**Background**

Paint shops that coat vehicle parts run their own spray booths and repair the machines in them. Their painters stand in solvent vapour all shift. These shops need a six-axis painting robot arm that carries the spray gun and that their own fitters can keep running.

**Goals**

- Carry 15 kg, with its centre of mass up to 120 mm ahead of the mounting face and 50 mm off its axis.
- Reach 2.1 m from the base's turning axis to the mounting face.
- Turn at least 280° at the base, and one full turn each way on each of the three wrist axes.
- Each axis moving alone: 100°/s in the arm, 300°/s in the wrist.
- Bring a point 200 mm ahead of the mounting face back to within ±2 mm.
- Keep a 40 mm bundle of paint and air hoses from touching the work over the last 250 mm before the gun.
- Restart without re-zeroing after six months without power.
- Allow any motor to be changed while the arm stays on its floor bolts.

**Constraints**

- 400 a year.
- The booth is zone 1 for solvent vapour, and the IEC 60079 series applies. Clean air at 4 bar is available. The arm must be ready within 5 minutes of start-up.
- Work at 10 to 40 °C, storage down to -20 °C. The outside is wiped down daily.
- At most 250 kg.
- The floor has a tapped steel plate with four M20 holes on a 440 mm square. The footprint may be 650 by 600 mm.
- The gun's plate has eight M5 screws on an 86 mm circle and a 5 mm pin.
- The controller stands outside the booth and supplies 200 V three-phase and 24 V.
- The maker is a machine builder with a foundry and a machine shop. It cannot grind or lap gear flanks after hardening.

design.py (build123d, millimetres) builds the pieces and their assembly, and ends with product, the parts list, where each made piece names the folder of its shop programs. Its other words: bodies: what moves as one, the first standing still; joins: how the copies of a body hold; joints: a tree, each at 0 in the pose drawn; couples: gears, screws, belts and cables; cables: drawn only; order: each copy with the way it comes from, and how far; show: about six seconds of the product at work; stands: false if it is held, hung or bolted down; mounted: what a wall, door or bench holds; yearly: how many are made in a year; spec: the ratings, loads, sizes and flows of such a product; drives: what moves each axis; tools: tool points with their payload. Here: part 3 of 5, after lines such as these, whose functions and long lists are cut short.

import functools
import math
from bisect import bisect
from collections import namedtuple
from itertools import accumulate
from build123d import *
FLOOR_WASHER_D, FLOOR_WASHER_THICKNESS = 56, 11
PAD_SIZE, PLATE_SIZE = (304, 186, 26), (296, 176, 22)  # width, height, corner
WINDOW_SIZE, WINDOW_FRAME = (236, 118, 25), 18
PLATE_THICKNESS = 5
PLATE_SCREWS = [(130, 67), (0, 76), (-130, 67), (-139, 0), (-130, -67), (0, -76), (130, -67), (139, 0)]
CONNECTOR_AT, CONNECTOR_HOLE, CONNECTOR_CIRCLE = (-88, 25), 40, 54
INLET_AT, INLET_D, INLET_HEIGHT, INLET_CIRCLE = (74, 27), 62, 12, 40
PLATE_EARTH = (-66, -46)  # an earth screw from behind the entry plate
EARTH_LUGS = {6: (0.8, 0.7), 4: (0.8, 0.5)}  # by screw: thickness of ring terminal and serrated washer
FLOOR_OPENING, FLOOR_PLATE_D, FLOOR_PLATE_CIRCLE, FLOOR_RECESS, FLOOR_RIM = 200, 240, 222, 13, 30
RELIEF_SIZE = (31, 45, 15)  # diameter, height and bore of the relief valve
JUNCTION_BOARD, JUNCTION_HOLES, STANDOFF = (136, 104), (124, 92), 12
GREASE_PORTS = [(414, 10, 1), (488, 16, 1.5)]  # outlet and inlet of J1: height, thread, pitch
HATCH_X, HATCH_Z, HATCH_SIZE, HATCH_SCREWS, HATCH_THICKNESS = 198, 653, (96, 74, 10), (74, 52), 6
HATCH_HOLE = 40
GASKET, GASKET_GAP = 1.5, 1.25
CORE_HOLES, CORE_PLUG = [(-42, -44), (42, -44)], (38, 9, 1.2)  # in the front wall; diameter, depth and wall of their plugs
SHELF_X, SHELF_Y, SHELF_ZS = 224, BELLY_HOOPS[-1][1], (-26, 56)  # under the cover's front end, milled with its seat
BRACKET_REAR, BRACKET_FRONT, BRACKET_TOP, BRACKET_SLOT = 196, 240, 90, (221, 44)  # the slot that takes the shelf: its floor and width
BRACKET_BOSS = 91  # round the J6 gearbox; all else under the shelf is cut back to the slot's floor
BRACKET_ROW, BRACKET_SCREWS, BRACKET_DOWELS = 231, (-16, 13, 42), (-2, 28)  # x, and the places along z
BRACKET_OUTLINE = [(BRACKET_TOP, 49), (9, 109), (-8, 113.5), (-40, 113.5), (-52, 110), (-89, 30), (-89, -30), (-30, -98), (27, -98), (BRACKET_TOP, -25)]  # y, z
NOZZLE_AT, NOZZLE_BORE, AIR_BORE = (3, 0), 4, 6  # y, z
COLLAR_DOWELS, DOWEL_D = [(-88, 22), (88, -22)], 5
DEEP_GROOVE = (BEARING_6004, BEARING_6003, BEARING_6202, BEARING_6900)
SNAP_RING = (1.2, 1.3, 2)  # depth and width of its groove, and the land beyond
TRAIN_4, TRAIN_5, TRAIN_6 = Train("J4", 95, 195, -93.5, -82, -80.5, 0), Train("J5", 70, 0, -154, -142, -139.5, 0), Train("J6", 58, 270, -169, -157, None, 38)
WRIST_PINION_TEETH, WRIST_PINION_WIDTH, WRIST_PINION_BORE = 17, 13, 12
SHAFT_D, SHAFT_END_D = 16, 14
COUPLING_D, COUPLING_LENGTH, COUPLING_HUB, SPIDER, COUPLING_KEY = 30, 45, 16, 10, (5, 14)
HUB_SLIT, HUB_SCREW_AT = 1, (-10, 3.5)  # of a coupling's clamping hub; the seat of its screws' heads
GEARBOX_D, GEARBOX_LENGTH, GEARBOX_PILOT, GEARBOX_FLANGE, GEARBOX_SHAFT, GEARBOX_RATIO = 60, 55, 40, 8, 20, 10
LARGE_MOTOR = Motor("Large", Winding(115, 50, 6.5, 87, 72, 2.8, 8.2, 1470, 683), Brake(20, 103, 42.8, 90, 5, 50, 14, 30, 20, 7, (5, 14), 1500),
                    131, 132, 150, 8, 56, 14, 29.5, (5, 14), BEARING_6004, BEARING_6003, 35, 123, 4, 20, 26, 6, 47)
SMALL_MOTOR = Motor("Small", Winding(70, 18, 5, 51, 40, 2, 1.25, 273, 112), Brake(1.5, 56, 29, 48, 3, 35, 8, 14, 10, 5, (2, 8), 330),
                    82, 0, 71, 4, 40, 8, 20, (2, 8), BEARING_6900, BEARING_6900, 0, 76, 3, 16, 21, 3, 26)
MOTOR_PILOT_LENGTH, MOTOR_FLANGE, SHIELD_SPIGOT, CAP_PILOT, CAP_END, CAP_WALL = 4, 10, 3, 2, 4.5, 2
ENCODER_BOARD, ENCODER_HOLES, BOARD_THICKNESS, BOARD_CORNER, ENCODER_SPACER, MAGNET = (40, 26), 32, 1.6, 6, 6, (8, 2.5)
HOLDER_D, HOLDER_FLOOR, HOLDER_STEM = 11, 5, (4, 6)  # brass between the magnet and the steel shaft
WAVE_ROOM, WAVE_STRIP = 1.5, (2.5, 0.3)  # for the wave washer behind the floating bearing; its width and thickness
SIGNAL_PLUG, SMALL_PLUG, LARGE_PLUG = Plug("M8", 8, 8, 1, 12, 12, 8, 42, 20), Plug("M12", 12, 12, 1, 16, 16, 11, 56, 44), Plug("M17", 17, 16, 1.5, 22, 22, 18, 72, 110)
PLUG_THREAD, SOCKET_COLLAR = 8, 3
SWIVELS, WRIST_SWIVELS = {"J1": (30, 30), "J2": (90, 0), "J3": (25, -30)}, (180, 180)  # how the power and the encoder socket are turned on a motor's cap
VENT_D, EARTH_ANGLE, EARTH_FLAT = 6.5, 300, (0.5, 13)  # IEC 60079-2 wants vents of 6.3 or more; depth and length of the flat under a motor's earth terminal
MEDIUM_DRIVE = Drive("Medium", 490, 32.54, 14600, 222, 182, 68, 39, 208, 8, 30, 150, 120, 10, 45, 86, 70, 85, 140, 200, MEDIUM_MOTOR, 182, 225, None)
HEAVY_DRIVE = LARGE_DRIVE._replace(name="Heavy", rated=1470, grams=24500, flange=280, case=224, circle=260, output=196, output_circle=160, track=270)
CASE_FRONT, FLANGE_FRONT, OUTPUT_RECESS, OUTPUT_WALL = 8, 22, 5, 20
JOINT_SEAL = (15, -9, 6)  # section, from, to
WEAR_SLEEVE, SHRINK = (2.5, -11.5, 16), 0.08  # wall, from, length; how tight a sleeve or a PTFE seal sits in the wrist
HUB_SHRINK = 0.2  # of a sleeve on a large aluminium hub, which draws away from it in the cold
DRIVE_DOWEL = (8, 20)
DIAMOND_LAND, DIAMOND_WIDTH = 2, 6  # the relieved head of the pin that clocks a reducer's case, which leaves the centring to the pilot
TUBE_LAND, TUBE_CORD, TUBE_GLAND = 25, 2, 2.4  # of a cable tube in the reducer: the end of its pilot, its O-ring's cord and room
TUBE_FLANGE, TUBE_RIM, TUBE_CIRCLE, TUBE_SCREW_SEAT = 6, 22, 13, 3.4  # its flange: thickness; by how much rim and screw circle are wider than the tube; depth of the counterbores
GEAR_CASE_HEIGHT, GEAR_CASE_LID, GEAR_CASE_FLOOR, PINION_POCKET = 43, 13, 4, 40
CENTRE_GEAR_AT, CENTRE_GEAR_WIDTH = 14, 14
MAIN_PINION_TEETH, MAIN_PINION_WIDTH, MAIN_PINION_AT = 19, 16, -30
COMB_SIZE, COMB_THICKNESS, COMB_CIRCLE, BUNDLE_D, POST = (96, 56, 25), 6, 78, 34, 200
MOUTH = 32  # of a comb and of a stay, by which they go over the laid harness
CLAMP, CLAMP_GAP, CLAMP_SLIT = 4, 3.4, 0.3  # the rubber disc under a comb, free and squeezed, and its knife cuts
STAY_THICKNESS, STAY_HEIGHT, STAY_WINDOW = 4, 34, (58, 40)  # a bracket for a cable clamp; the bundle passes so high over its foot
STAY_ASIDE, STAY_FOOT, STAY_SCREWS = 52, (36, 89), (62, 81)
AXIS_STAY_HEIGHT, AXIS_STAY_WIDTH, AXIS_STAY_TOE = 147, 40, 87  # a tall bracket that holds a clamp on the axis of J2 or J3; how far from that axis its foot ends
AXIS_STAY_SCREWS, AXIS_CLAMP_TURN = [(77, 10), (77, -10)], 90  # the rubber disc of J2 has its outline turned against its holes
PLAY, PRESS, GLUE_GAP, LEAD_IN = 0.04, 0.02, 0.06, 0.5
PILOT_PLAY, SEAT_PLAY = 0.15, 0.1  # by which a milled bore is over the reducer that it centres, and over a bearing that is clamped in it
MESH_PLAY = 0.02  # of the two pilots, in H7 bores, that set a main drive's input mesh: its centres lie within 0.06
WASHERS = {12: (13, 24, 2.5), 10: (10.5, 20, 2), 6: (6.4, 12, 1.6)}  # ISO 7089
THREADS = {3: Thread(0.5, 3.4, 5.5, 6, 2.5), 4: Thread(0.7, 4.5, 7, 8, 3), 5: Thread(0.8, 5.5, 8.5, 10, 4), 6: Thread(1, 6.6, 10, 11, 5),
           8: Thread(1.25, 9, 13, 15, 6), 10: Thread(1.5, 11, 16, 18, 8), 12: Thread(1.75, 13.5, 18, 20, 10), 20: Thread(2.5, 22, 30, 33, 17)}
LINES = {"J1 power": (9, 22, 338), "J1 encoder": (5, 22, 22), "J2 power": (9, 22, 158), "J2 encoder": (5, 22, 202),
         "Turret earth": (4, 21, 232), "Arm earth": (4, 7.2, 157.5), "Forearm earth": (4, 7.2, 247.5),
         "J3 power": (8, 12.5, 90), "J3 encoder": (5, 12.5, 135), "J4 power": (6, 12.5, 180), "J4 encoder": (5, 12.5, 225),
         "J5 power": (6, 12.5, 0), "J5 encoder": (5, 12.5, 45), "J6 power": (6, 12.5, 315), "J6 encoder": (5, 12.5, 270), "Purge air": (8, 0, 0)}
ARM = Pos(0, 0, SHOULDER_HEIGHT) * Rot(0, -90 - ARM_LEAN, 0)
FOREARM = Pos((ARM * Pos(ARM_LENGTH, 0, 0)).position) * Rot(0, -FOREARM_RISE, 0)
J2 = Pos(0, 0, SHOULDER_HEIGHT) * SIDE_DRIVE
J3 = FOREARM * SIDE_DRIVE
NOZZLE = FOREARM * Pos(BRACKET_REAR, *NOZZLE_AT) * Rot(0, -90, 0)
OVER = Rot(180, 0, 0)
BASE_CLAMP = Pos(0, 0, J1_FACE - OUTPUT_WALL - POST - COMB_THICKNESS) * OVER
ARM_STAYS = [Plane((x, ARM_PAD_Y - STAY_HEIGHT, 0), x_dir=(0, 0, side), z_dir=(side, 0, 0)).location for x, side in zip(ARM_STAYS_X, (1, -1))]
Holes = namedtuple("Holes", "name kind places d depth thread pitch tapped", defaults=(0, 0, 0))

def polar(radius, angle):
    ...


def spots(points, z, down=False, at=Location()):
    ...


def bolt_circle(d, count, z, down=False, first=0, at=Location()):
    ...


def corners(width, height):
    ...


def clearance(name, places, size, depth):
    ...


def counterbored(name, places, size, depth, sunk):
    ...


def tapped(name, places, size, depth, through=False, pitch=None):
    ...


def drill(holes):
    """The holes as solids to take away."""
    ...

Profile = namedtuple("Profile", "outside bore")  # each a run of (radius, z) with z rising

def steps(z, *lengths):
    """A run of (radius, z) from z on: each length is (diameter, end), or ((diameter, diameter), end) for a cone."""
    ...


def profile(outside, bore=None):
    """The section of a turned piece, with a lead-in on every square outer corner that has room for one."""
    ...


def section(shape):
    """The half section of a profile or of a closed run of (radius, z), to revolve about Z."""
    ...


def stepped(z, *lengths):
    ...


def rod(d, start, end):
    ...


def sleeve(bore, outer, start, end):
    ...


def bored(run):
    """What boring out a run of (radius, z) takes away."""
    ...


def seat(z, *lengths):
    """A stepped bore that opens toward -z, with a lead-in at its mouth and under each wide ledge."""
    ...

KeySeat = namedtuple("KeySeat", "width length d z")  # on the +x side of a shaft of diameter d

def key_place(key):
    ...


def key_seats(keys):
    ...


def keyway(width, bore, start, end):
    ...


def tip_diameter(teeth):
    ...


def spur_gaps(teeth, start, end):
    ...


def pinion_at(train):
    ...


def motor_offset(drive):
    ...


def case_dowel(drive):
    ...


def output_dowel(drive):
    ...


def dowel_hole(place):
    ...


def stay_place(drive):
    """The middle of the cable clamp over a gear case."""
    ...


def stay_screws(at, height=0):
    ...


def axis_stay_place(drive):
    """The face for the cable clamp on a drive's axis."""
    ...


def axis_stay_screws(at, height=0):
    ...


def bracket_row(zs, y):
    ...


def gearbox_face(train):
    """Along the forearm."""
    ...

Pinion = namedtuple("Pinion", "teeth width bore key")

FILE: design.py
MAIN_PINION, WRIST_PINION = Pinion(MAIN_PINION_TEETH, MAIN_PINION_WIDTH, LARGE_MOTOR.nose, 5), Pinion(WRIST_PINION_TEETH, WRIST_PINION_WIDTH, WRIST_PINION_BORE, 4)


def pinion_profile(pinion):
    return profile(steps(0, (tip_diameter(pinion.teeth), pinion.width)), steps(0, (pinion.bore, pinion.width)))


def make_pinion(pinion):
    with BuildPart() as part:
        revolve(section(pinion_profile(pinion)))
        add(keyway(pinion.key, pinion.bore, 0, pinion.width), mode=Mode.SUBTRACT)
        add(spur_gaps(pinion.teeth, -1, pinion.width + 1), mode=Mode.SUBTRACT)
    return part.part


def gearbox_place(train):
    """On the gearbox's front face, in the forearm: z runs toward the motor."""
    x, y = pinion_at(train)
    return Plane((gearbox_face(train), y, -x), x_dir=(0, -1, 0), z_dir=(-1, 0, 0)).location


def gearbox_screws(train):
    """They pass the bracket and the gearbox's flange, into the motor."""
    return bolt_circle(SMALL_MOTOR.circle, 4, gearbox_face(train) - (BRACKET_FRONT if train.ahead else BRACKET_SLOT[0]), True, 45, gearbox_place(train))


def bracket_seat(train):
    """The bore that centres a gearbox, and the place of its mouth."""
    sunk = [(SMALL_MOTOR.body + 1, train.ahead)] if train.ahead else []
    return seat(0, *sunk, (GEARBOX_D + SEAT_PLAY, BRACKET_FRONT - BRACKET_REAR + 0.5)), gearbox_place(train) * Pos(0, 0, gearbox_face(train) - BRACKET_REAR) * OVER


def bracket_holes():
    thickness, nozzle, head = BRACKET_FRONT - BRACKET_REAR, [FOREARM.inverse() * NOZZLE], BRACKET_TOP - SHELF_Y
    return [*(clearance(f"{train.axis} motor screws", gearbox_screws(train), SMALL_MOTOR.screw, BRACKET_SLOT[0] - BRACKET_REAR) for train in (TRAIN_4, TRAIN_5, TRAIN_6)),
            tapped("purge nozzle", nozzle, 10, 10, pitch=1), Holes("purge air", "through", nozzle, 9, thickness),
            clearance("bracket screws", bracket_row(BRACKET_SCREWS, BRACKET_TOP), 6, head), Holes("dowels", "reamed", bracket_row(BRACKET_DOWELS, BRACKET_TOP), DOWEL_D + PRESS, head + 3)]


def bracket_outline():
    with BuildSketch() as outline:
        Polygon(*BRACKET_OUTLINE, align=None)
        fillet(outline.vertices(), 4)
    return outline.face()


def make_motor_bracket():
    floor = BRACKET_SLOT[0]
    with BuildPart() as part:
        extrude(bracket_outline().moved(Plane.YZ.offset(BRACKET_REAR).location), BRACKET_FRONT - BRACKET_REAR, dir=(1, 0, 0))
        with BuildSketch(Plane.YZ.offset(floor)):
            with Locations((SHELF_Y, 0)):
                Rectangle(300, 300, align=(Align.MAX, Align.CENTER))
            with Locations((pinion_at(TRAIN_6)[1], 0)):
                Circle(BRACKET_BOSS / 2, mode=Mode.SUBTRACT)
        extrude(amount=BRACKET_FRONT - floor, mode=Mode.SUBTRACT)
        add([bored(run).moved(place) for run, place in map(bracket_seat, (TRAIN_4, TRAIN_5, TRAIN_6))], mode=Mode.SUBTRACT)
        add(drill(bracket_holes()), mode=Mode.SUBTRACT)
    return part.part


# ---------------------------------------------------------------- servo motors: z runs back from the flange
Stations = namedtuple("Stations", "bearing wall stack stack_end body shield brake board cap")


def stations(motor):
    bearing = 5 if motor.seal else 2
    stack = bearing + motor.front.width + 2 + motor.winding.overhang
    body = stack + motor.winding.stack + motor.winding.overhang + 2 + SHIELD_SPIGOT
    brake = body + motor.rear.width + motor.brake.length
    board = brake + 5 + BOARD_THICKNESS
    return Stations(bearing, bearing + motor.front.width, stack, stack + motor.winding.stack, body, body + motor.rear.width, brake, board, board + ENCODER_SPACER + CAP_END)


def tie_screws(motor, z):
    return bolt_circle(motor.tie_circle, 4, z)


def brake_screws(brake, z):
    return bolt_circle(brake.circle, 3, z, first=90)


def flange_corner(motor):
    return motor.circle + 2 * motor.screw + 2


def lead_way(motor):
    """Where the stator's leads pass shield and brake."""
    return 0, -motor.lead_at


def motor_plugs(motor, axis=None):
    """The power and the encoder plug, each with its place on the cap; it leaves toward -x. Neither fits the other's socket."""
    power, turns = SMALL_PLUG if motor == SMALL_MOTOR else LARGE_PLUG, SWIVELS.get(axis, WRIST_SWIVELS)
    return [(plug, Pos(0, way * motor.socket_at, stations(motor).cap) * Rot(0, 0, turn)) for plug, way, turn in zip((power, SIGNAL_PLUG), (-1, 1), turns)]


def on_mantle(d, angle, z):
    """A place on a round face, with its y along the axis."""
    return Plane((*polar(d / 2, angle), z), x_dir=(*polar(1, angle + 90), 0), z_dir=(*polar(1, angle), 0)).location


def motor_earth(motor):
    return on_mantle(motor.body - 2 * EARTH_FLAT[0], EARTH_ANGLE, stations(motor).body - EARTH_FLAT[1] / 2)


def motor_side_holes(motor):
    """The purge air crosses the room round each winding head by two vents."""
    z, wall = stations(motor), (motor.body - motor.winding.d) / 2
    vents = [on_mantle(motor.body, angle + half, station) for angle, station in ((0, (z.wall + z.stack) / 2), (45, (z.stack_end + z.body - SHIELD_SPIGOT) / 2)) for half in (0, 180)]
    return [Holes("vents", "through", vents, VENT_D, wall + motor.winding.rim), tapped("earth screw", [motor_earth(motor)], 4, wall, through=True)]


def motor_housing_profile(motor):
    z, winding = stations(motor), motor.winding
    flange = [(flange_corner(motor), MOTOR_FLANGE)] if motor.square else []
    seal = [(motor.seal, 7 - MOTOR_PILOT_LENGTH)] if motor.seal else []
    return profile(steps(-MOTOR_PILOT_LENGTH, (motor.pilot - (MESH_PLAY if motor.seal else PLAY), 0), *flange, (motor.body, z.body)),
                   steps(-MOTOR_PILOT_LENGTH, *seal, (motor.front.bore + 9, z.bearing), (motor.front.outer + PLAY, z.wall), (winding.d - 2 * winding.rim, z.stack),
                         (winding.d + GLUE_GAP, z.body)))


def motor_housing_holes(motor):
    mounting = (clearance("flange screws", bolt_circle(motor.circle, 4, MOTOR_FLANGE, first=45), motor.screw, MOTOR_FLANGE) if motor.square else
                tapped("face screws", bolt_circle(motor.circle, 4, 0, True, 45), motor.screw, 9.5))
    return [mounting, tapped("tie screws", tie_screws(motor, stations(motor).body), motor.tie_screw, 9.5)]


def make_motor_housing(motor):
    with BuildPart() as part:
        revolve(section(motor_housing_profile(motor)))
        if motor.square:
            Box(motor.square, motor.square, 300, mode=Mode.INTERSECT)
        with Locations(motor_earth(motor)):
            Box(motor.body, EARTH_FLAT[1], 2, align=(Align.CENTER, Align.CENTER, Align.MIN), mode=Mode.SUBTRACT)
        add(drill([*motor_housing_holes(motor), *motor_side_holes(motor)]), mode=Mode.SUBTRACT)
    return part.part


def motor_shaft_profile(motor):
    z, rear = stations(motor), stations(motor).body - SHIELD_SPIGOT
    shoulder = MAIN_PINION_AT + MAIN_PINION_WIDTH if motor.seal else 0
    return profile(steps(-motor.nose_length, (motor.nose - PRESS, shoulder), (motor.front.bore + PRESS / 2, z.wall), (motor.front.bore + 3.5, z.stack - 2),
                         (motor.winding.bore + 3, z.stack), (motor.winding.bore - PLAY, z.stack_end), (motor.rear.bore + 3.5, rear),
                         (motor.rear.bore + PRESS / 2, rear + motor.rear.width + 1), (motor.brake.bore - PLAY, z.brake - HOLDER_FLOOR)))


def motor_shaft_keys(motor):
    return [KeySeat(*motor.key, motor.nose, 8 - motor.nose_length), KeySeat(*motor.brake.key, motor.brake.bore, stations(motor).shield + motor.brake.hub_length / 2)]


def motor_shaft_holes(motor):
    end = [tapped("pinion screw", spots([(0, 0)], -motor.nose_length, True), 5, 11)] if motor.seal else []
    return [Holes("magnet holder", "blind", spots([(0, 0)], stations(motor).brake - HOLDER_FLOOR), HOLDER_STEM[0], HOLDER_STEM[1] + 1), *end]


def make_motor_shaft(motor):
    with BuildPart() as part:
        revolve(section(motor_shaft_profile(motor)))
        add(key_seats(motor_shaft_keys(motor)), mode=Mode.SUBTRACT)
        add(drill(motor_shaft_holes(motor)), mode=Mode.SUBTRACT)
    return part.part


def magnet_holder_profile():
    return profile(steps(-HOLDER_FLOOR - HOLDER_STEM[1], (HOLDER_STEM[0] - PLAY, -HOLDER_FLOOR), (HOLDER_D, MAGNET[1])))


def magnet_holder_holes():
    return [Holes("magnet pocket", "flat", spots([(0, 0)], MAGNET[1]), MAGNET[0] + 0.1, MAGNET[1])]


def make_magnet_holder():
    with BuildPart() as part:
        revolve(section(magnet_holder_profile()))
        add(drill(magnet_holder_holes()), mode=Mode.SUBTRACT)
    return part.part


def motor_shield_profile(motor):
    z, start = stations(motor), stations(motor).body - SHIELD_SPIGOT
    return profile(steps(start, (motor.winding.d - PLAY, z.body), (motor.body, z.shield - CAP_PILOT), (motor.brake.d + 2 - PLAY, z.shield)),
                   steps(start, (motor.rear.outer + PLAY, start + motor.rear.width + WAVE_ROOM), (motor.rear.bore + 6, z.shield)))


def motor_shield_holes(motor):
    z, thickness = stations(motor), motor.rear.width + SHIELD_SPIGOT
    return [clearance("tie screws", tie_screws(motor, z.shield - CAP_PILOT), motor.tie_screw, motor.rear.width - CAP_PILOT),
            tapped("brake screws", brake_screws(motor.brake, z.shield), motor.brake.screw, thickness, through=True),
            Holes("lead way", "through", spots([lead_way(motor)], z.shield), motor.lead + 1, thickness)]


def make_motor_shield(motor):
    with BuildPart() as part:
        revolve(section(motor_shield_profile(motor)))
        add(drill(motor_shield_holes(motor)), mode=Mode.SUBTRACT)
    return part.part


def motor_cap_profile(motor):
    z, bore = stations(motor), motor.brake.d + 2
    return profile(steps(z.shield - CAP_PILOT, (motor.body, z.shield + CAP_PILOT), (bore + 2 * CAP_WALL, z.cap)), steps(z.shield - CAP_PILOT, (bore, z.cap - CAP_END)) + [(0, z.cap - CAP_END), (0, z.cap)])


def motor_cap_holes(motor):
    z = stations(motor)
    return [clearance("tie screws", bolt_circle(motor.tie_circle, 4, z.shield - CAP_PILOT, True), motor.tie_screw, 2 * CAP_PILOT),
            tapped("board screws", bolt_circle(ENCODER_HOLES, 2, z.cap), 3, CAP_END, through=True),
            *(tapped("socket", [place], plug.thread, CAP_END, True, plug.pitch) for plug, place in motor_plugs(motor))]


def motor_cap_vents(motor):
    """For the room round brake and encoder. The first takes the earth lead in a grommet."""
    d = motor.brake.d + 2 + 2 * CAP_WALL
    return Holes("vents", "through", [on_mantle(d, EARTH_ANGLE + 72 * k, stations(motor).board - 1) for k in range(5)], VENT_D, CAP_WALL)


def make_motor_cap(motor):
    with BuildPart() as part:
        revolve(section(motor_cap_profile(motor)))
        add(drill([*motor_cap_holes(motor), motor_cap_vents(motor)]), mode=Mode.SUBTRACT)
    return part.part


def make_encoder_board():
    with BuildPart() as part:
        with BuildSketch():
            RectangleRounded(*ENCODER_BOARD, BOARD_CORNER)
        extrude(amount=BOARD_THICKNESS)
        with PolarLocations(ENCODER_HOLES / 2, 2):
            Hole(1.6)
    return part.part


# ---------------------------------------------------------------- input stage of a main drive
def tube_seal(drive):
    return drive.tube, {60: 80, 45: 62}[drive.tube], 8


def gear_pilot(drive):
    return drive.tube + 8


def motor_place(drive):
    return Pos(motor_offset(drive), 0, drive.length + GEAR_CASE_HEIGHT)


def gear_case_screws(drive, z):
    return bolt_circle(drive.lid - 15, 8, z, first=22.5)


def nipple_place(drive):
    return Pos(*polar(drive.cavity / 2 - 14, drive.inlet), drive.length + GEAR_CASE_HEIGHT)


def gear_case_outline(drive):
    with BuildSketch() as outline:
        with Locations((motor_offset(drive), 0)):
            Circle(flange_corner(drive.motor) / 2)
            Rectangle(drive.motor.square, drive.motor.square, mode=Mode.INTERSECT)
        Circle(drive.lid / 2)
        fillet([v for v in outline.vertices() if 0 < v.X < motor_offset(drive) and abs(v.Y) > 1], 16)
    return outline.face()


def gear_case_seats(drive):
    """Each bore with the place of its mouth: gear room, seal and tube, motor pilot and pinion room."""
    _, seal_d, seal_width = tube_seal(drive)
    return [(seat(0, (drive.cavity, GEAR_CASE_HEIGHT - GEAR_CASE_LID)), Pos(0, 0, drive.length)),
            (seat(0, (seal_d, seal_width), (drive.tube + 2, GEAR_CASE_LID + 0.5)), Pos(0, 0, drive.length + GEAR_CASE_HEIGHT) * OVER),
            (seat(0, (drive.motor.pilot, MOTOR_PILOT_LENGTH + 0.5), (PINION_POCKET, GEAR_CASE_HEIGHT - GEAR_CASE_FLOOR)), motor_place(drive) * OVER)]


def gear_case_holes(drive):
    stays = [*(stay_screws(stay_place(drive)) if drive.stay else []), *axis_stay_screws(axis_stay_place(drive))]
    return [*counterbored("case screws", gear_case_screws(drive, drive.length + GEAR_CASE_HEIGHT), 6, GEAR_CASE_HEIGHT, 7),
            tapped("motor screws", bolt_circle(drive.motor.circle, 4, 0, first=45, at=motor_place(drive)), drive.motor.screw, GEAR_CASE_LID + 2.5),
            tapped("grease inlet", [nipple_place(drive)], 10, GEAR_CASE_LID, True, 1), tapped("cable stay screws", stays, 6, 9.5)._replace(depth=11)]


def make_gear_case(drive):
    with BuildPart() as part:
        extrude(gear_case_outline(drive).moved(Pos(0, 0, drive.length)), GEAR_CASE_HEIGHT, dir=(0, 0, 1))
        add([bored(run).moved(place) for run, place in gear_case_seats(drive)], mode=Mode.SUBTRACT)
        add(drill(gear_case_holes(drive)), mode=Mode.SUBTRACT)
    return part.part


def centre_gear_profile(drive):
    return profile(steps(0, (tip_diameter(drive.teeth), CENTRE_GEAR_WIDTH)), steps(0, (gear_pilot(drive), CENTRE_GEAR_WIDTH)))


def centre_gear_holes(drive):
    return counterbored("input screws", bolt_circle(drive.gear_circle, 6, CENTRE_GEAR_WIDTH), 5, CENTRE_GEAR_WIDTH, 6)


def make_centre_gear(drive):
    with BuildPart() as part:
        revolve(section(centre_gear_profile(drive)))
        add(drill(centre_gear_holes(drive)), mode=Mode.SUBTRACT)
        add(spur_gaps(drive.teeth, -1, CENTRE_GEAR_WIDTH + 1), mode=Mode.SUBTRACT)
    return part.part


def tube_land(drive):
    return drive.tube + 2 - PLAY


def tube_screws(drive, z):
    return bolt_circle(drive.tube + TUBE_CIRCLE, 4, z, True, 45)


def cable_tube_profile(drive):
    end, bore = drive.length + GEAR_CASE_HEIGHT - 0.5, drive.tube - 6
    return profile(steps(0, (drive.tube + TUBE_RIM, TUBE_FLANGE), (tube_land(drive), TUBE_LAND), (drive.tube, end)), steps(0, (bore, end - 6), ((bore, bore + 3), end)))


def cable_tube_holes(drive):
    return counterbored("flange screws", tube_screws(drive, 0), 3, TUBE_FLANGE, TUBE_SCREW_SEAT)


def make_cable_tube(drive):
    with BuildPart() as part:
        revolve(section(cable_tube_profile(drive)))
        add(drill(cable_tube_holes(drive)), mode=Mode.SUBTRACT)
    return part.part


COMB_SCREWS = [(side * COMB_CIRCLE / 2, 0) for side in (1, -1)]


def make_cable_comb():
    """A fork that squeezes the cable clamp. The forearm's bundle passes in the middle, the other lines in notches round it; it fits either way round."""
    with BuildPart() as part:
        with BuildSketch():
            RectangleRounded(*COMB_SIZE)
            Circle(BUNDLE_D / 2, mode=Mode.SUBTRACT)
            Rectangle(MOUTH, COMB_SIZE[1], align=(Align.CENTER, Align.MAX), mode=Mode.SUBTRACT)
            for d, radius, angle in LINES.values():
                if 2 * radius > BUNDLE_D:
                    with PolarLocations(radius / 2, 2, angle):
                        SlotCenterToCenter(radius, d + 0.5, mode=Mode.SUBTRACT)
            with Locations(*COMB_SCREWS):
                Circle(THREADS[6].clearance / 2, mode=Mode.SUBTRACT)
        extrude(amount=COMB_THICKNESS)
    return part.part


def stay_leaf():
    """From the bend up; it is open at the top."""
    left, (width, height, _), low = -STAY_ASIDE - STAY_FOOT[0] / 2, COMB_SIZE, 2 * STAY_THICKNESS - STAY_HEIGHT
    with BuildSketch() as leaf:
        with Locations((left, low)):
            Rectangle(width / 2 - left, height / 2 - low, align=Align.MIN)
        fillet(leaf.vertices().group_by(Axis.Y)[-1], COMB_SIZE[2])
        SlotOverall(*STAY_WINDOW, mode=Mode.SUBTRACT)
        Rectangle(MOUTH, height, align=(Align.CENTER, Align.MIN), mode=Mode.SUBTRACT)
        fillet([v for v in leaf.vertices() if abs(abs(v.X) - MOUTH / 2) < 0.01], 3)
    return leaf.face()


def stay_holes():
    return [tapped("comb screws", spots(COMB_SCREWS, 0), 6, STAY_THICKNESS, through=True)]


def make_cable_stay():
    """z runs along the bundle; the bend's inner radius is one thickness."""
    (width, length), bend = STAY_FOOT, 2 * STAY_THICKNESS
    with BuildPart() as part:
        extrude(stay_leaf(), STAY_THICKNESS, dir=(0, 0, -1))
        with BuildSketch(Plane.YZ.offset(-STAY_ASIDE)):
            with Locations((bend - STAY_HEIGHT, -bend)):
                Circle(bend)
                Circle(STAY_THICKNESS, mode=Mode.SUBTRACT)
                Rectangle(bend, bend, align=(Align.MAX, Align.MIN), mode=Mode.INTERSECT)
            with Locations((-STAY_HEIGHT, -length)):
                Rectangle(STAY_THICKNESS, length - bend, align=Align.MIN)
        extrude(amount=width / 2, both=True)
        add(drill([*stay_holes(), clearance("", stay_screws(Location(), STAY_THICKNESS), 6, STAY_THICKNESS)]), mode=Mode.SUBTRACT)
    return part.part


def axis_stay_leaf():
    """Up to its bend; it is open on the side away from the motor."""
    with BuildSketch() as leaf:
        RectangleRounded(*COMB_SIZE)
        Rectangle(COMB_SIZE[0] / 2, AXIS_STAY_WIDTH, align=(Align.MIN, Align.CENTER))
        Circle(STAY_WINDOW[1] / 2, mode=Mode.SUBTRACT)
        Rectangle(MOUTH, COMB_SIZE[1], align=(Align.CENTER, Align.MIN), mode=Mode.SUBTRACT)
        fillet([v for v in leaf.vertices() if abs(abs(v.X) - MOUTH / 2) < 0.01], 3)
    return leaf.face()


def make_axis_stay():
    """A Z of sheet, whose leaf stands over the cable tube; z runs along the joint's axis, and the bends' inner radius is one thickness."""
    root, bend = COMB_SIZE[0] / 2, 2 * STAY_THICKNESS
    heel = root + bend + STAY_THICKNESS
    with BuildPart() as part:
        extrude(axis_stay_leaf(), STAY_THICKNESS, dir=(0, 0, -1))
        with BuildSketch(Plane.XZ):
            for centre, quarter in (((root, -bend), Align.MIN), ((heel, bend - AXIS_STAY_HEIGHT), Align.MAX)):
                with BuildSketch(mode=Mode.PRIVATE) as knee:
                    Circle(bend)
                    Circle(STAY_THICKNESS, mode=Mode.SUBTRACT)
                    Rectangle(bend, bend, align=quarter, mode=Mode.INTERSECT)
                add(knee.sketch.moved(Pos(centre)))
            with Locations((root + STAY_THICKNESS, bend - AXIS_STAY_HEIGHT)):
                Rectangle(STAY_THICKNESS, AXIS_STAY_HEIGHT - 2 * bend, align=Align.MIN)
            with Locations((heel, -AXIS_STAY_HEIGHT)):
                Rectangle(AXIS_STAY_TOE - heel, STAY_THICKNESS, align=Align.MIN)
        extrude(amount=AXIS_STAY_WIDTH / 2, both=True)
        add(drill([*stay_holes(), clearance("", axis_stay_screws(Location(), STAY_THICKNESS), 6, STAY_THICKNESS)]), mode=Mode.SUBTRACT)
    return part.part


# ---------------------------------------------------------------- plates and flat gaskets
Plate = namedtuple("Plate", "size thickness holes window taps", defaults=(None, ()))  # size: width, height, corner; or a diameter


def screw_holes(points, size=6):
    return [(x, y, THREADS[size].clearance) for x, y in points]


INLET_SCREWS = [polar(INLET_CIRCLE / 2, angle) for angle in (90, 270)]
FLOOR_PLATE_SCREWS = [polar(FLOOR_PLATE_CIRCLE / 2, 45 * k) for k in range(8)]
ENTRY_PLATE = Plate(PLATE_SIZE, PLATE_THICKNESS, [*screw_holes(PLATE_SCREWS), (*CONNECTOR_AT, CONNECTOR_HOLE), (*INLET_AT, 9),
                                                  *screw_holes([(INLET_AT[0] + x, INLET_AT[1] + y) for x, y in INLET_SCREWS], 5)],
                    taps=[tapped("connector screws", bolt_circle(CONNECTOR_CIRCLE, 2, PLATE_THICKNESS, first=135, at=Pos(CONNECTOR_AT)), 5, PLATE_THICKNESS, through=True),
                          tapped("earth screw", spots([PLATE_EARTH], PLATE_THICKNESS), 4, PLATE_THICKNESS, through=True)])
BLANK_PLATE = Plate(PLATE_SIZE, PLATE_THICKNESS, screw_holes(PLATE_SCREWS), taps=[Holes("standoffs", "through", spots(corners(*JUNCTION_HOLES), PLATE_THICKNESS), 4.2, PLATE_THICKNESS)])
PLATE_GASKET = Plate(PLATE_SIZE, GASKET, screw_holes(PLATE_SCREWS), WINDOW_SIZE)
HATCH = Plate(HATCH_SIZE, HATCH_THICKNESS, screw_holes(corners(*HATCH_SCREWS)))
HATCH_GASKET = Plate(HATCH_SIZE, GASKET, [*HATCH.holes, (0, 0, HATCH_HOLE)])
FLOOR_PLATE = Plate(FLOOR_PLATE_D, PLATE_THICKNESS, screw_holes(FLOOR_PLATE_SCREWS))
FLOOR_GASKET = Plate(FLOOR_PLATE_D, GASKET, [*FLOOR_PLATE.holes, (0, 0, FLOOR_OPENING)])
INLET_GASKET = Plate(INLET_D, GASKET, [*screw_holes(INLET_SCREWS, 5), (0, 0, 9)])


def make_cable_clamp(turn=0):
    """Each line is gripped in a hole an eighth under its size, and laid in by a slit: the bundle's from the middle, the others from the rim.
    With its outline turned, it takes the bundle only."""
    with BuildPart() as part:
        with BuildSketch():
            RectangleRounded(*COMB_SIZE, rotation=turn)
            with PolarLocations(COMB_CIRCLE / 2, 2, turn):
                Circle(THREADS[6].clearance / 2, mode=Mode.SUBTRACT)
            slits = [(Rot(0, 0, LINES["Forearm earth"][2]), COMB_SIZE[1])]
            for d, radius, angle in (line for line in LINES.values() if not turn or 2 * line[1] < BUNDLE_D):
                with Locations(polar(radius, angle)):
                    Circle(round(0.88 * d, 1) / 2, mode=Mode.SUBTRACT)
                if 2 * radius > BUNDLE_D:
                    slits.append((Pos(polar(radius, angle)) * Rot(0, 0, 90 if angle < 180 else 270), COMB_SIZE[1]))
                elif radius:
                    slits.append((Rot(0, 0, angle), radius))
            for at, length in slits:
                with Locations(at):
                    Rectangle(length, CLAMP_SLIT, align=(Align.MIN, Align.CENTER), mode=Mode.SUBTRACT)
        extrude(amount=CLAMP)
    return part.part


def make_plate(plate):
    with BuildPart() as part:
        with BuildSketch():
            RectangleRounded(*plate.size) if isinstance(plate.size, tuple) else Circle(plate.size / 2)
            if plate.window:
                RectangleRounded(*plate.window, mode=Mode.SUBTRACT)
            for x, y, d in plate.holes:
                with Locations((x, y)):
                    Circle(d / 2, mode=Mode.SUBTRACT)
        extrude(amount=plate.thickness)
        if plate.taps:
            add(drill(plate.taps), mode=Mode.SUBTRACT)
    return part.part


def floor_washer_profile():
    return profile(steps(0, (FLOOR_WASHER_D, FLOOR_WASHER_THICKNESS - 3), (40, FLOOR_WASHER_THICKNESS)), steps(0, (THREADS[20].clearance - 1, FLOOR_WASHER_THICKNESS)))


def make_floor_washer():
    with BuildPart() as part:
        revolve(section(floor_washer_profile()))
    return part.part


def air_inlet_profile():
    return profile(steps(0, (INLET_D, INLET_HEIGHT)))


def air_inlet_holes():
    return [tapped("nipple", spots([(0, 0)], INLET_HEIGHT), 10, INLET_HEIGHT, True, 1), tapped("valve screws", spots(INLET_SCREWS, 0, True), 5, 8.5)]


def make_air_inlet():
    with BuildPart() as part:
        revolve(section(air_inlet_profile()))
        add(drill(air_inlet_holes()), mode=Mode.SUBTRACT)
    return part.part


def make_junction_board():
    with BuildPart() as part:
        with BuildSketch():
            RectangleRounded(*JUNCTION_BOARD, BOARD_CORNER)
        extrude(amount=BOARD_THICKNESS)
        with Locations(*corners(*JUNCTION_HOLES)):
            Hole(1.6)
    return part.part


# ---------------------------------------------------------------- bought parts
def hexagon(across_flats, start, end):
    return Solid.extrude(Face(Wire.make_polygon([(*polar(across_flats / math.sqrt(3), 60 * k), start) for k in range(6)])), (0, 0, end - start))


def make_screw(size, length):
    thread = THREADS[size]
    with BuildPart() as part:
        add(stepped(-length, (size, 0), (thread.head, 0.9 * size), ((thread.head, thread.head - 0.2 * size), size)))
        add(hexagon(thread.socket, 0.45 * size, size), mode=Mode.SUBTRACT)
    return part.part


def make_set_screw(size, length):
    with BuildPart() as part:
        add(rod(size, -length, 0))
        add(hexagon(size / 2, -0.4 * size, 0), mode=Mode.SUBTRACT)
    return part.part


def make_gauge_plug():
    with BuildPart() as part:
        add(stepped(-9, (GREASE_PORTS[1][1], 0), (22, 3)))
        add(hexagon(8, -3, 3), mode=Mode.SUBTRACT)
    return part.part


def make_sleeve(bore, outer, length):
    """Bearing rings, washers, spacers, pins and magnets."""
    with BuildPart() as part:
        revolve(section(profile(steps(0, (outer, length)), steps(0, (bore, length)))))
    return part.part


def make_diamond_pin():
    """Its head bears on two lands, along x."""
    d, length = DRIVE_DOWEL
    with BuildPart() as part:
        revolve(section(profile(steps(0, (d, length / 2), (d - PRESS, length)))))
        with BuildSketch(Plane.XY.offset(length / 2)):
            Circle(d)
            half = [(d / 2, -DIAMOND_LAND / 2), (d / 2, DIAMOND_LAND / 2), (0, DIAMOND_WIDTH / 2)]
            Polygon(*half, *((-x, -y) for x, y in half), align=None, mode=Mode.SUBTRACT)
        extrude(amount=length / 2, mode=Mode.SUBTRACT)
    return part.part


def make_grommet(motor):
    return make_sleeve(motor.lead, motor.lead + 1.2, motor.rear.width + SHIELD_SPIGOT)


def make_core_plug():
    d, depth, wall = CORE_PLUG
    with BuildPart() as part:
        add(rod(d, 0, depth))
        fillet(part.edges().sort_by(Axis.Z)[-1], 2 * wall)
        offset(amount=-wall, openings=part.faces().sort_by(Axis.Z)[0])
    return part.part

def make_retaining_ring(shaft):
    with BuildPart() as part:
        revolve(section(Profile(steps(0, (shaft + 5, 1.2)), steps(0, (shaft - 2 * SNAP_RING[0], 1.2)))), revolution_arc=345)
    return part.part


def make_wave_washer(bearing):
    """Three waves, 0.2 higher than their room."""
    (width, thickness), r = WAVE_STRIP, bearing.outer / 2 - 0.25
    rise = WAVE_ROOM + 0.2 - thickness
    rims = [Edge.make_spline([Vector(*polar(radius, 15 * k), rise * math.sin(k * math.pi / 8) ** 2) for k in range(24)], periodic=True) for radius in (r - width, r)]
    with BuildPart() as part:
        add(Solid.extrude(Face.make_surface_from_curves(*rims), (0, 0, thickness)))
    return part.part


def make_key(width, length):
    with BuildPart() as part:
        with BuildSketch():
            SlotOverall(length, width)
        extrude(amount=width)
    return part.part


def bearing_split(bearing):
    """The inner ring's outside and the outer ring's bore."""
    middle = bearing.bore + (0.47 if bearing.grams else 0.32) * (bearing.outer - bearing.bore)
    return middle, middle + 0.6


def ball_track(bearing, play=0):
    radius = bearing.width / 4
    return Solid.make_torus(bearing_split(bearing)[0] / 2 + 0.6 * radius, radius + play).moved(Pos(0, 0, bearing.width / 2))


def make_inner_ring(bearing):
    with BuildPart() as part:
        add(make_sleeve(bearing.bore, bearing_split(bearing)[0], bearing.width))
        if bearing in DEEP_GROOVE:
            add(ball_track(bearing, SEAT_PLAY), mode=Mode.SUBTRACT)
    return part.part


def make_outer_ring(bearing):
    with BuildPart() as part:
        add(make_sleeve(bearing_split(bearing)[1], bearing.outer, bearing.width))
        if bearing in DEEP_GROOVE:
            add(ball_track(bearing))
    return part.part


def make_lip_seal(track, seated, width, tight=0):  # as it sits, without the oversize of a rubber rim and the preload of the lip
    r, rim, web = track / 2, (seated + tight) / 2, (seated - track) / 10
    with BuildPart() as part:
        revolve(section([(rim, 0), (rim, width), (rim - web, width), (rim - web, abs(web)), (r + 2 * web, abs(web)), (r + web, 0.8 * width), (r, 0.8 * width), (r, 0.6 * width),
                         (r + web, 0)]))
    return part.part


def make_tube_o_ring(drive):
    with BuildPart() as part:
        Torus(drive.tube / 2 + 1 + 0.4 * TUBE_CORD, TUBE_CORD / 2)
    return part.part


def make_wear_sleeve(track, length=WEAR_SLEEVE[2], shrink=HUB_SHRINK):
    return make_sleeve(track - 2 * WEAR_SLEEVE[0] - shrink, track, length)


def joint_seal(drive):
    return drive.track, drive.track + 2 * JOINT_SEAL[0], JOINT_SEAL[2] - JOINT_SEAL[1]


def make_stator(winding):
    with BuildPart() as part:
        add(make_sleeve(winding.gap, winding.d, winding.stack))
        add(sleeve(winding.gap + 2, winding.d - 2 * winding.rim - 2, -winding.overhang, winding.stack + winding.overhang))
    return part.part


def make_rotor(winding):
    return make_sleeve(winding.bore, winding.gap - 1.2, winding.stack)


def make_brake_body(motor):
    brake = motor.brake
    with BuildPart() as part:
        add(sleeve(brake.hub + 4, brake.d, brake.disc, brake.length))
        add([rod(1.8 * brake.screw, 0, brake.disc).moved(place) for place in brake_screws(brake, 0)])
        with Locations(*brake_screws(brake, 0)):
            Hole(0.53 * brake.screw)
        with Locations((0, -brake.d / 2)):
            Box(motor.lead + 3, brake.d - 2 * motor.lead_at + motor.lead + 2, 3 * brake.length, mode=Mode.SUBTRACT)
    return part.part


def make_brake_disc(brake):
    with BuildPart() as part:
        revolve(section(profile(steps(0, (brake.circle - 2 * brake.screw - 2, brake.disc), (brake.hub, brake.hub_length)), steps(0, (brake.bore, brake.hub_length)))))
        add(keyway(brake.key[0], brake.bore, 0, brake.hub_length), mode=Mode.SUBTRACT)
    return part.part


def plug_axis(plug):
    return Pos(0, 0, plug.axis) * Rot(0, -90, 0)


def make_socket(plug):
    end = plug.shoulder + PLUG_THREAD
    with BuildPart() as part:
        add(stepped(-CAP_END, (plug.thread, 0), (plug.d, SOCKET_COLLAR), (plug.d - 3, plug.axis)))
        add(stepped(-plug.d / 2, ((plug.d - 2, plug.d), 1 - plug.d / 2), (plug.d, plug.shoulder), (plug.nose, end)).moved(plug_axis(plug)))
        add(rod(plug.nose - 3.5, plug.shoulder, end).moved(plug_axis(plug)), mode=Mode.SUBTRACT)
        with Locations(plug_axis(plug) * Pos(plug.nose / 2 - 2, 0, plug.shoulder + 2)):  # its key
            Box(2, 1.5, 6)
    return part.part


def make_plug(plug):
    with BuildPart() as part:
        add(stepped(plug.shoulder, (plug.d, plug.shoulder + 2 * PLUG_THREAD), (plug.d - 2, plug.reach - 8), ((plug.d - 2, 0.6 * plug.d), plug.reach)).moved(plug_axis(plug)))
        add(make_socket(plug), mode=Mode.SUBTRACT)
    return part.part


def reducer_taps(drive):
    """The tapped holes of case, output and input."""
    return ([tapped("", gear_case_screws(drive, drive.length), 6, 11)],
            [tapped("", bolt_circle(drive.output_circle, 9, 0, True), drive.output_screw, 24), tapped("", tube_screws(drive, TUBE_FLANGE), 3, 9)],
            [tapped("", bolt_circle(drive.gear_circle, 6, drive.length + CENTRE_GEAR_AT), 5, 10)])


def slip_hole(place):
    return dowel_hole(place * OVER)._replace(d=DRIVE_DOWEL[0] + PRESS)


def make_reducer_case(drive):
    with BuildPart() as part:
        revolve(section(profile(steps(CASE_FRONT, (drive.case - PLAY, FLANGE_FRONT), (drive.flange, drive.ledge), (drive.case - PLAY, drive.length), (drive.cavity - MESH_PLAY, drive.length + 3)),
                                steps(CASE_FRONT, (drive.output + 0.1, drive.length - 14), (drive.sleeve + 0.1, drive.length + 3)))))
        add(drill([clearance("", bolt_circle(drive.circle, 12, drive.ledge, first=15), drive.screw, drive.ledge - FLANGE_FRONT), *reducer_taps(drive)[0],
                   slip_hole(case_dowel(drive))]), mode=Mode.SUBTRACT)
    return part.part


def make_reducer_output(drive):
    end = drive.length - 14.1
    with BuildPart() as part:
        bore = steps(0, (drive.tube + TUBE_RIM + 1, TUBE_FLANGE), (drive.tube + 2 + 1.6 * TUBE_CORD, TUBE_FLANGE + TUBE_GLAND), (drive.tube + 2, end))
        revolve(section(profile(steps(0, (drive.output - PLAY, end)), bore)))
        add(drill([*reducer_taps(drive)[1], slip_hole(output_dowel(drive))]), mode=Mode.SUBTRACT)
    return part.part


def make_reducer_input(drive):
    start, face = drive.length - 14, drive.length + CENTRE_GEAR_AT
    with BuildPart() as part:
        revolve(section(profile(steps(start, (drive.sleeve, face), (gear_pilot(drive) - PLAY, face + 4)), steps(start, (drive.tube + 2, face + 4)))))
        add(drill(reducer_taps(drive)[2]), mode=Mode.SUBTRACT)
    return part.part


GEARBOX_CARRIER = 26
HUB_SCREWS = [Pos(*HUB_SCREW_AT, COUPLING_LENGTH / 2 - share * COUPLING_HUB) * Rot(-90, 0, 0) for share in (0.25, 0.75)]
HUB_TAP = tapped("", [at * Pos(0, 0, -HUB_SCREW_AT[1] - HUB_SLIT / 2) for at in HUB_SCREWS], 4, 12, through=True)


def jaws(count):
    with BuildSketch() as outline:
        with PolarLocations(0, count, 45):
            Polygon((0, 0), polar(COUPLING_D, -22.5), polar(COUPLING_D, 22.5), align=None)
        Circle(COUPLING_D / 2 - LEAD_IN, mode=Mode.INTERSECT)
        Circle(SHAFT_END_D / 2 + 1, mode=Mode.SUBTRACT)
    return outline.sketch


def make_coupling_hub():
    """z runs from the coupling's middle. Two screws of 6 kN each draw the slit shut, so that friction carries 40 N m; the key clocks the hub."""
    end = COUPLING_LENGTH / 2
    start = end - COUPLING_HUB
    with BuildPart() as part:
        add(sleeve(SHAFT_END_D, COUPLING_D, start, end))
        extrude(jaws(2).moved(Pos(0, 0, start)), start + SPIDER / 2, dir=(0, 0, -1))
        with Locations((0, 0, start)):
            Box(COUPLING_D, HUB_SLIT, COUPLING_HUB, align=(Align.MAX, Align.CENTER, Align.MIN), mode=Mode.SUBTRACT)
        screw_ways = counterbored("", [at * Pos(0, 0, 12) for at in HUB_SCREWS], 4, 11.5 + HUB_SCREW_AT[1], 12)
        add([keyway(COUPLING_KEY[0], SHAFT_END_D, start, end), *drill([HUB_TAP, screw_ways[0], screw_ways[1]._replace(d=THREADS[4].head + 0.2)])], mode=Mode.SUBTRACT)
    return part.part


def make_spider():
    with BuildPart() as part:
        add(sleeve(10, COUPLING_D - 2, -SPIDER / 2, SPIDER / 2))
        extrude(jaws(4), SPIDER, both=True, mode=Mode.SUBTRACT)
    return part.part


def make_gearbox_case():
    with BuildPart() as part:
        revolve(section(profile(steps(-3, (GEARBOX_PILOT, 0), (GEARBOX_D, GEARBOX_LENGTH - GEARBOX_FLANGE), (SMALL_MOTOR.body, GEARBOX_LENGTH)),
                                steps(-3, (17.1, 3), (38.1, GEARBOX_CARRIER), (20.1, GEARBOX_LENGTH - 7), (16, GEARBOX_LENGTH - 5), (SMALL_MOTOR.pilot, GEARBOX_LENGTH)))))
        add(drill([clearance("", bolt_circle(SMALL_MOTOR.circle, 4, GEARBOX_LENGTH, first=45), SMALL_MOTOR.screw, GEARBOX_FLANGE)]), mode=Mode.SUBTRACT)
    return part.part


def make_gearbox_output():
    with BuildPart() as part:
        revolve(section(profile(steps(-GEARBOX_SHAFT, (SHAFT_END_D - PLAY, COUPLING_HUB - GEARBOX_SHAFT), (17, 3.1), (38, GEARBOX_CARRIER - 0.1)))))
        add(key_seats([KeySeat(*COUPLING_KEY, SHAFT_END_D, COUPLING_HUB / 2 - GEARBOX_SHAFT)]))
    return part.part


def make_gearbox_input():
    with BuildPart() as part:
        add(sleeve(SMALL_MOTOR.nose, 20, GEARBOX_CARRIER, GEARBOX_LENGTH - 7.1))
        add(keyway(SMALL_MOTOR.key[0], SMALL_MOTOR.nose, 0, GEARBOX_LENGTH), mode=Mode.SUBTRACT)
    return part.part


CONNECTOR_SEAT, CONNECTOR_BACK = 11, 26
VALVE_SIZE = (30, 52, 37)


def make_connector():
    with BuildPart() as part:
        add(stepped(-CONNECTOR_BACK, (CONNECTOR_HOLE - 0.6, 0), (68, 16), ((68, 60), 20), (42, 42)))
        fillet(part.edges().sort_by(Axis.Z)[-1], 13)
        add(stepped(41, ((15, 11), 46)))
        with BuildSketch():  # an ear behind each screw
            with PolarLocations(CONNECTOR_CIRCLE / 2, 2, 135):
                RectangleRounded(22, 22, 4, rotation=45)
        extrude(amount=16)
        add(drill([clearance("", bolt_circle(CONNECTOR_CIRCLE, 2, 20, first=135), 5, 20)]), mode=Mode.SUBTRACT)
        with BuildSketch(Plane.XY.offset(CONNECTOR_SEAT)):
            with PolarLocations(CONNECTOR_CIRCLE / 2 + 5, 2, 135):
                SlotCenterToCenter(10, 11)
        extrude(amount=10, mode=Mode.SUBTRACT)
    return part.part


def make_purge_valve():
    with BuildPart() as part:
        Box(*VALVE_SIZE, align=(Align.CENTER, Align.CENTER, Align.MIN))
        add(rod(28, 0, 50).moved(Pos(0, 0, 22) * Rot(0, -90, 0)))
        add(rod(14, 0, VALVE_SIZE[2] + 14))
        with Locations(*INLET_SCREWS):
            Hole(THREADS[5].clearance / 2)
        Hole(AIR_BORE / 2)
    return part.part


def make_fitting(thread, length, flats, d, height, bore=0):
    """Nipples, the nozzle, the purge socket and the pressure switch: a thread, a hexagon and a round body."""
    with BuildPart() as part:
        add(stepped(-length, (thread, 0), (d, height)))
        add(hexagon(flats, 0, 4))
        if bore:
            Hole(bore / 2)
    return part.part


ELBOW_SPOUT, LUG_END, SMALL_LUG_END = (18, 0, 11), (0, 10, 14), (0, 12, 2.4)
POST_TAP = tapped("", spots([(0, 0)], POST), 6, 12)


def make_grease_elbow():
    with BuildPart() as part:
        add(make_fitting(10, 7, 13, 11, 17))
        spout = Pos(ELBOW_SPOUT) * Rot(0, -90, 0)
        add(rod(10, 0, ELBOW_SPOUT[0]).moved(spout))
        add([rod(5, -7, ELBOW_SPOUT[2] + 3), rod(4, 0, ELBOW_SPOUT[0]).moved(spout)], mode=Mode.SUBTRACT)
    return part.part


def make_relief_valve():
    """The air enters by a perforated lid."""
    d, height, bore = RELIEF_SIZE
    with BuildPart() as part:
        add(make_fitting(20, 10, 32, d, height))
        add(stepped(-10, (bore, 8), (d - 4, height - 2)), mode=Mode.SUBTRACT)
        with Locations((0, 0, height), *bolt_circle(18, 6, height, first=30)):
            Hole(3.5, 2)
    return part.part


def make_post():
    with BuildPart() as part:
        add([rod(6, -12, 0), hexagon(10, 0, POST)])
        add(drill([POST_TAP]), mode=Mode.SUBTRACT)
    return part.part


def make_earth_lug():
    """A ring terminal whose barrel is bent up square."""
    with BuildPart() as part:
        with BuildSketch():
            Circle(5.5)
            Rectangle(5, 10, align=(Align.CENTER, Align.MIN))
            Circle(3.25, mode=Mode.SUBTRACT)
        extrude(amount=EARTH_LUGS[6][0])
        add(rod(6, -LUG_END[2], 0).moved(Pos(LUG_END)))
    return part.part


def make_small_earth_lug():
    with BuildPart() as part:
        with BuildSketch():
            Circle(4)
            Rectangle(3, 6, align=(Align.CENTER, Align.MIN))
            Circle(2.15, mode=Mode.SUBTRACT)
        extrude(amount=EARTH_LUGS[4][0])
        add(rod(3.6, -7, 0).moved(Pos(SMALL_LUG_END) * Rot(-90, 0, 0)))
    return part.part


# ---------------------------------------------------------------- what goes where, and in which order
PLACES, BODIES, JOINS, JOINTS, COUPLES, ORDER, MOTORS = {}, {"base": []}, [], [], [], [], {}


def fit(piece, body, place):
    """Notes one more copy of the piece, and gives its name."""
    PLACES.setdefault(piece, []).append(place)
    BODIES.setdefault(body, []).append(f"{piece}-{len(PLACES[piece])}")
    return BODIES[body][-1]


def point(at, x=0, y=0, z=0):
    return [round(v, 4) for v in (at * Pos(x, y, z)).position]


def way(at, x=0, y=0, z=1):
    return [round(v, 7) for v in (at * Pos(x, y, z)).position - at.position]


def put(names, at=None, travel=0):
    """A step: the copies come along the z of at, from so far off."""
    names = [names] if isinstance(names, str) else list(names)
    return {"put": names, "from": way(at, z=math.copysign(1, travel)), "travel": abs(travel)} if at else {"put": names}


def place(piece, body, at, travel, joined=None, how="press"):
    """Fits a copy and gives its step."""
    name = fit(piece, body, at)
    if joined:
        JOINS.append([name, joined, how])
    return put(name, at, travel)


def along(names, at, *moves):
    """A step with several moves, from the place outward."""
    return {**put(names), "path": [way(at, *move) for move in moves]}


def screws(size, length, body, places):
    return put([fit(f"Screw M{size}x{length}", body, at) for at in places], places[0], length + 2)


def group(name, *steps):
    ORDER.append({"group": name, "steps": list(steps)})
    return "@" + name


def bearing(label, at, travel, inner_body, outer_body, pressed_on=None, bonded_in=None):
    """A locating outer ring that no cover clamps is bonded with retaining compound."""
    rings = fit(f"{label} inner ring", inner_body, at), fit(f"{label} outer ring", outer_body, at)
    JOINS.extend([ring, other, how] for ring, other, how in zip(rings, (pressed_on, bonded_in), ("press", "glue")) if other)
    return put(rings, at, travel)


def key(body, at, seat):
    return place(f"Key {seat.width}x{seat.length}", body, at * key_place(seat), 90)


def hinge(name, on, moves, at, limits=None):
    JOINTS.append({"name": name, "type": "hinge", "on": on, "moves": moves, "at": point(at), "axis": way(at), **({"range": limits} if limits else {})})


def couple(follows, drive, ratio, between, **more):
    COUPLES.append({"follows": follows, "drive": drive, "ratio": ratio, "between": between, **more})


def build_motor(axis, motor, body, at, turn=0):
    """One servo motor, built on the bench; turn is where its rotor stands."""
    z, size, rotor_body, spun = stations(motor), motor.name, f"{axis} rotor", at * Rot(0, 0, turn)
    housing, shaft = fit(f"{size} motor housing", body, at), fit(f"{size} motor shaft", rotor_body, spun)
    stator, rotor = fit(f"{size} stator", body, at * Pos(0, 0, z.stack)), fit(f"{size} rotor", rotor_body, spun * Pos(0, 0, z.stack))
    shield = fit(f"{size} motor shield", body, at)
    JOINS.extend([[stator, housing, "glue"], [rotor, shaft, "glue"]])
    hinge(rotor_body, body, rotor_body, at)
    MOTORS[axis] = motor, body, at, [stator, rotor]
    nose_key, brake_key = motor_shaft_keys(motor)
    armature = group(f"{axis} armature", put(shaft), put(rotor, at, 140),
                     bearing(motor.front.name.title(), at * Pos(0, 0, z.bearing), -55, rotor_body, body, shaft, housing),
                     bearing(motor.rear.name.title(), at * Pos(0, 0, z.body - SHIELD_SPIGOT), 70, rotor_body, body, shaft))
    cap, board = fit(f"{size} motor cap", body, at), at * Pos(0, 0, z.board) * OVER
    encoder = group(f"{axis} encoder", put(cap),
                    place("Earth grommet", body, at * motor_cap_vents(motor).places[0] * Pos(0, 0, -CAP_WALL - 1), 10, cap),
                    *(place(f"{plug.name} socket", body, at * where, 40) for plug, where in motor_plugs(motor, axis)),
                    put([fit("Board spacer", body, where) for where in bolt_circle(ENCODER_HOLES, 2, z.board, at=at)], at, -70),
                    place("Encoder board", body, board, 70), screws(3, 12, body, bolt_circle(ENCODER_HOLES, 2, BOARD_THICKNESS, at=board)))
    brake = fit(f"{size} brake", body, at * Pos(0, 0, z.shield)), fit(f"{size} brake disc", rotor_body, spun * Pos(0, 0, z.shield))
    holder = place("Magnet holder", rotor_body, at * Pos(0, 0, z.brake), 25, shaft, "glue")
    steps = [put(housing), put(stator, at, 100), put(armature, at, 140),
             place(f"Wave washer {motor.rear.outer}", body, at * Pos(0, 0, z.shield - SHIELD_SPIGOT), 70), put(shield, at, 70),
             place("Lead grommet" if motor == SMALL_MOTOR else "Wide lead grommet", body, at * Pos(*lead_way(motor), z.shield) * OVER, -60, shield), key(rotor_body, spun, brake_key), put(brake, at, 60),
             screws(motor.brake.screw, motor.brake.screw_length, body, [at * where for where in brake_screws(motor.brake, z.brake)]),
             holder, place("Encoder magnet", rotor_body, at * Pos(0, 0, z.brake), 15, *holder["put"], "glue"), put(encoder, at, 70),
             screws(motor.tie_screw, motor.tie_length, body, [at * where for where in tie_screws(motor, z.shield + CAP_PILOT)]), *earth(body, at * motor_earth(motor), 4, 6, 40)]
    if motor.seal:
        steps.append(place(f"{size} motor seal", body, at * Pos(0, 0, 7 - MOTOR_PILOT_LENGTH) * OVER, 40, housing))
    steps.append(key(rotor_body, spun, nose_key))
    if motor.seal:
        end = spun * Pos(0, 0, MAIN_PINION_AT)
        steps += [place("Motor pinion", rotor_body, end, -25), place("Shaft end washer", rotor_body, end * OVER, 10), screws(5, 12, rotor_body, [end * OVER * Pos(0, 0, 2)])]
    return group(f"{axis} motor", *steps)


def build_drive(axis, drive, housing, body, at, hub, link, link_at, sense):
    """One main drive between the body that houses it and the link on its output. Gives its steps, by stage."""
    size, kit, gear_body, top = drive.name, drive.motor.name, f"{axis} centre gear", drive.length + GEAR_CASE_HEIGHT
    unit = fit(f"{size} reducer case", body, at), fit(f"{size} reducer output", link, link_at), fit(f"{size} reducer input", gear_body, at)
    gear_at = at * Pos(0, 0, drive.length + CENTRE_GEAR_AT)
    gear, case, tube = fit(f"{kit} centre gear", gear_body, gear_at), fit(f"{kit} gear case", body, at), fit(f"{kit} cable tube", link, link_at)
    sealed_tube = group(f"{axis} cable tube", put(tube), place(f"{kit} tube O-ring", link, link_at * Pos(0, 0, TUBE_FLANGE + TUBE_GLAND / 2), 130))
    reducer = group(f"{axis} reducer", put(unit), put(gear, at, 20), screws(5, 16, gear_body, bolt_circle(drive.gear_circle, 6, CENTRE_GEAR_WIDTH - 6, at=gear_at)),
                    put(sealed_tube, link_at, -130), screws(3, 10, link, [link_at * where for where in tube_screws(drive, TUBE_SCREW_SEAT)]))
    lid = group(f"{axis} gear case", put(case), place(f"{kit} tube seal", body, at * Pos(0, 0, top) * OVER, -20, case),
                place("Grease elbow" if axis == "J1" else "Grease nipple", body, at * nipple_place(drive) * Rot(0, 0, 180), 15))
    hinge(gear_body, body, gear_body, at)
    motor = build_motor(axis, drive.motor, body, at * motor_place(drive), 180 + 180 / MAIN_PINION_TEETH)
    couple(gear_body, axis, -sense * drive.ratio, [unit[2], unit[1]], unit=True)
    couple(f"{axis} rotor", gear_body, -drive.teeth / MAIN_PINION_TEETH, [f"Motor pinion-{len(PLACES['Motor pinion'])}", gear])
    wall, washer, sunk = link_at * Pos(0, 0, -OUTPUT_WALL), WASHERS[drive.output_screw][2], Pos(0, 0, -DRIVE_DOWEL[1] / 2)
    seats = bolt_circle(drive.output_circle, 9, 0, True, at=wall)
    return {"hub": [put(hub), place(f"{size} wear sleeve", link, link_at * Pos(0, 0, WEAR_SLEEVE[1]), 30, hub), place("Drive dowel", link, link_at * output_dowel(drive) * sunk, 30, hub)],
            "reducer": [place("Diamond pin", body, at * case_dowel(drive) * sunk, 120, housing), put(reducer, at, -200),
                        screws(drive.screw, drive.screw_length, body, bolt_circle(drive.circle, 12, FLANGE_FRONT, True, 15, at)),
                        place(f"{size} joint seal", body, at * Pos(0, 0, JOINT_SEAL[1]), -70, housing)],
            "case": lid, "case screws": screws(6, 45, body, [at * where for where in gear_case_screws(drive, top - 7)])["put"], "motor": motor,
            "motor screws": screws(drive.motor.screw, 20, body, bolt_circle(drive.motor.circle, 4, MOTOR_FLANGE, first=45, at=at * motor_place(drive)))["put"],
            "output": [put([fit(f"Washer M{drive.output_screw}", link, where) for where in seats], wall, -10),
                       screws(drive.output_screw, 40, link, [where * Pos(0, 0, washer) for where in seats])]}


# Each cable clamp: its body, the face that it lies on, and the turn that brings z along the harness's run. Its screws face the room under a cover.
STAY_BACK = Pos(0, 0, -STAY_THICKNESS) * Rot(0, 180, 0)
CLAMPS = {"base": ("base", BASE_CLAMP, OVER), "turret": ("turret", J2 * stay_place(HEAVY_DRIVE), Rot(0, 180, 0)), "shoulder": ("lower arm", ARM * ARM_STAYS[0] * STAY_BACK, OVER),
          "elbow": ("lower arm", ARM * ARM_STAYS[1] * STAY_BACK, Rot(0, 0, 180)), "J2": ("turret", J2 * axis_stay_place(HEAVY_DRIVE), OVER * Rot(0, 0, -AXIS_CLAMP_TURN)),
          "J3": ("forearm", J3 * axis_stay_place(MEDIUM_DRIVE), Rot(0, 0, 180))}


def clamp_layer(name, piece, start, thickness, turn):
    body, at, _ = CLAMPS[name]
    return fit(piece, body, at * Pos(0, 0, start + thickness / 2) * turn * Pos(0, 0, -thickness / 2))


def build_clamp(name, screw_length, *moves, disc="Cable clamp"):
    """Disc and comb go over the laid harness from the side; the comb's mouth looks the other way than that of the stay under it."""
    body, at, turn = CLAMPS[name]
    seats = spots(COMB_SCREWS, CLAMP_GAP + COMB_THICKNESS, at=at)
    return [along(clamp_layer(name, disc, 0, CLAMP, turn), at, *moves), along(clamp_layer(name, "Cable comb", CLAMP_GAP, COMB_THICKNESS, Rot(0, 180, 0)), at, *moves),
            *(along([fit(piece, body, where * Pos(0, 0, z)) for where in seats], at, (0, 0, max(screw_length + 2, moves[0][2])), *moves[1:])
              for piece, z in (("Washer M6", 0), (f"Screw M6x{screw_length}", WASHERS[6][2])))]


def build_stay(body, at, *moves):
    return [along(fit("Cable stay", body, at), at, *moves), screws(6, 12, body, stay_screws(at, STAY_THICKNESS))]


def build_axis_stay(name):
    body, at, _ = CLAMPS[name]
    return [place("Axis stay", body, at, 250), put([fit("Screw M6x12 with thread lock", body, where) for where in axis_stay_screws(at, STAY_THICKNESS)], at, 400)]


def plug_in(axis):
    """The two plugs come with the harness, and are put on through the cover's opening."""
    motor, body, at, _ = MOTORS[axis]
    steps = []
    for plug, where in motor_plugs(motor, axis)[::-1]:
        past_clamp = [[0, 0, 30], [50 - point(at * where)[0], 0, 0]] if axis == "J1" else []
        steps.append({**put(fit(f"{plug.name} plug", body, at * where)), "path": [way(at * where, -2 * PLUG_THREAD, 0, 0), *past_clamp, [0, 300, 0]]})
    return steps


def earth(body, stud, size=6, length=12, travel=400):
    """A ring terminal on bare metal, under a serrated washer and a screw that does nothing else."""
    lug, lock = EARTH_LUGS[size]
    stack = {"Earth lug": lug, "Washer M6": WASHERS[6][2], "Lock washer": lock} if size == 6 else {"Small earth lug": lug, "Small lock washer": lock}
    *seats, top = (stud * Pos(0, 0, z) for z in accumulate(stack.values(), initial=0))
    return [*(place(piece, body, at, travel) for piece, at in zip(stack, seats)), screws(size, length, body, [top])]
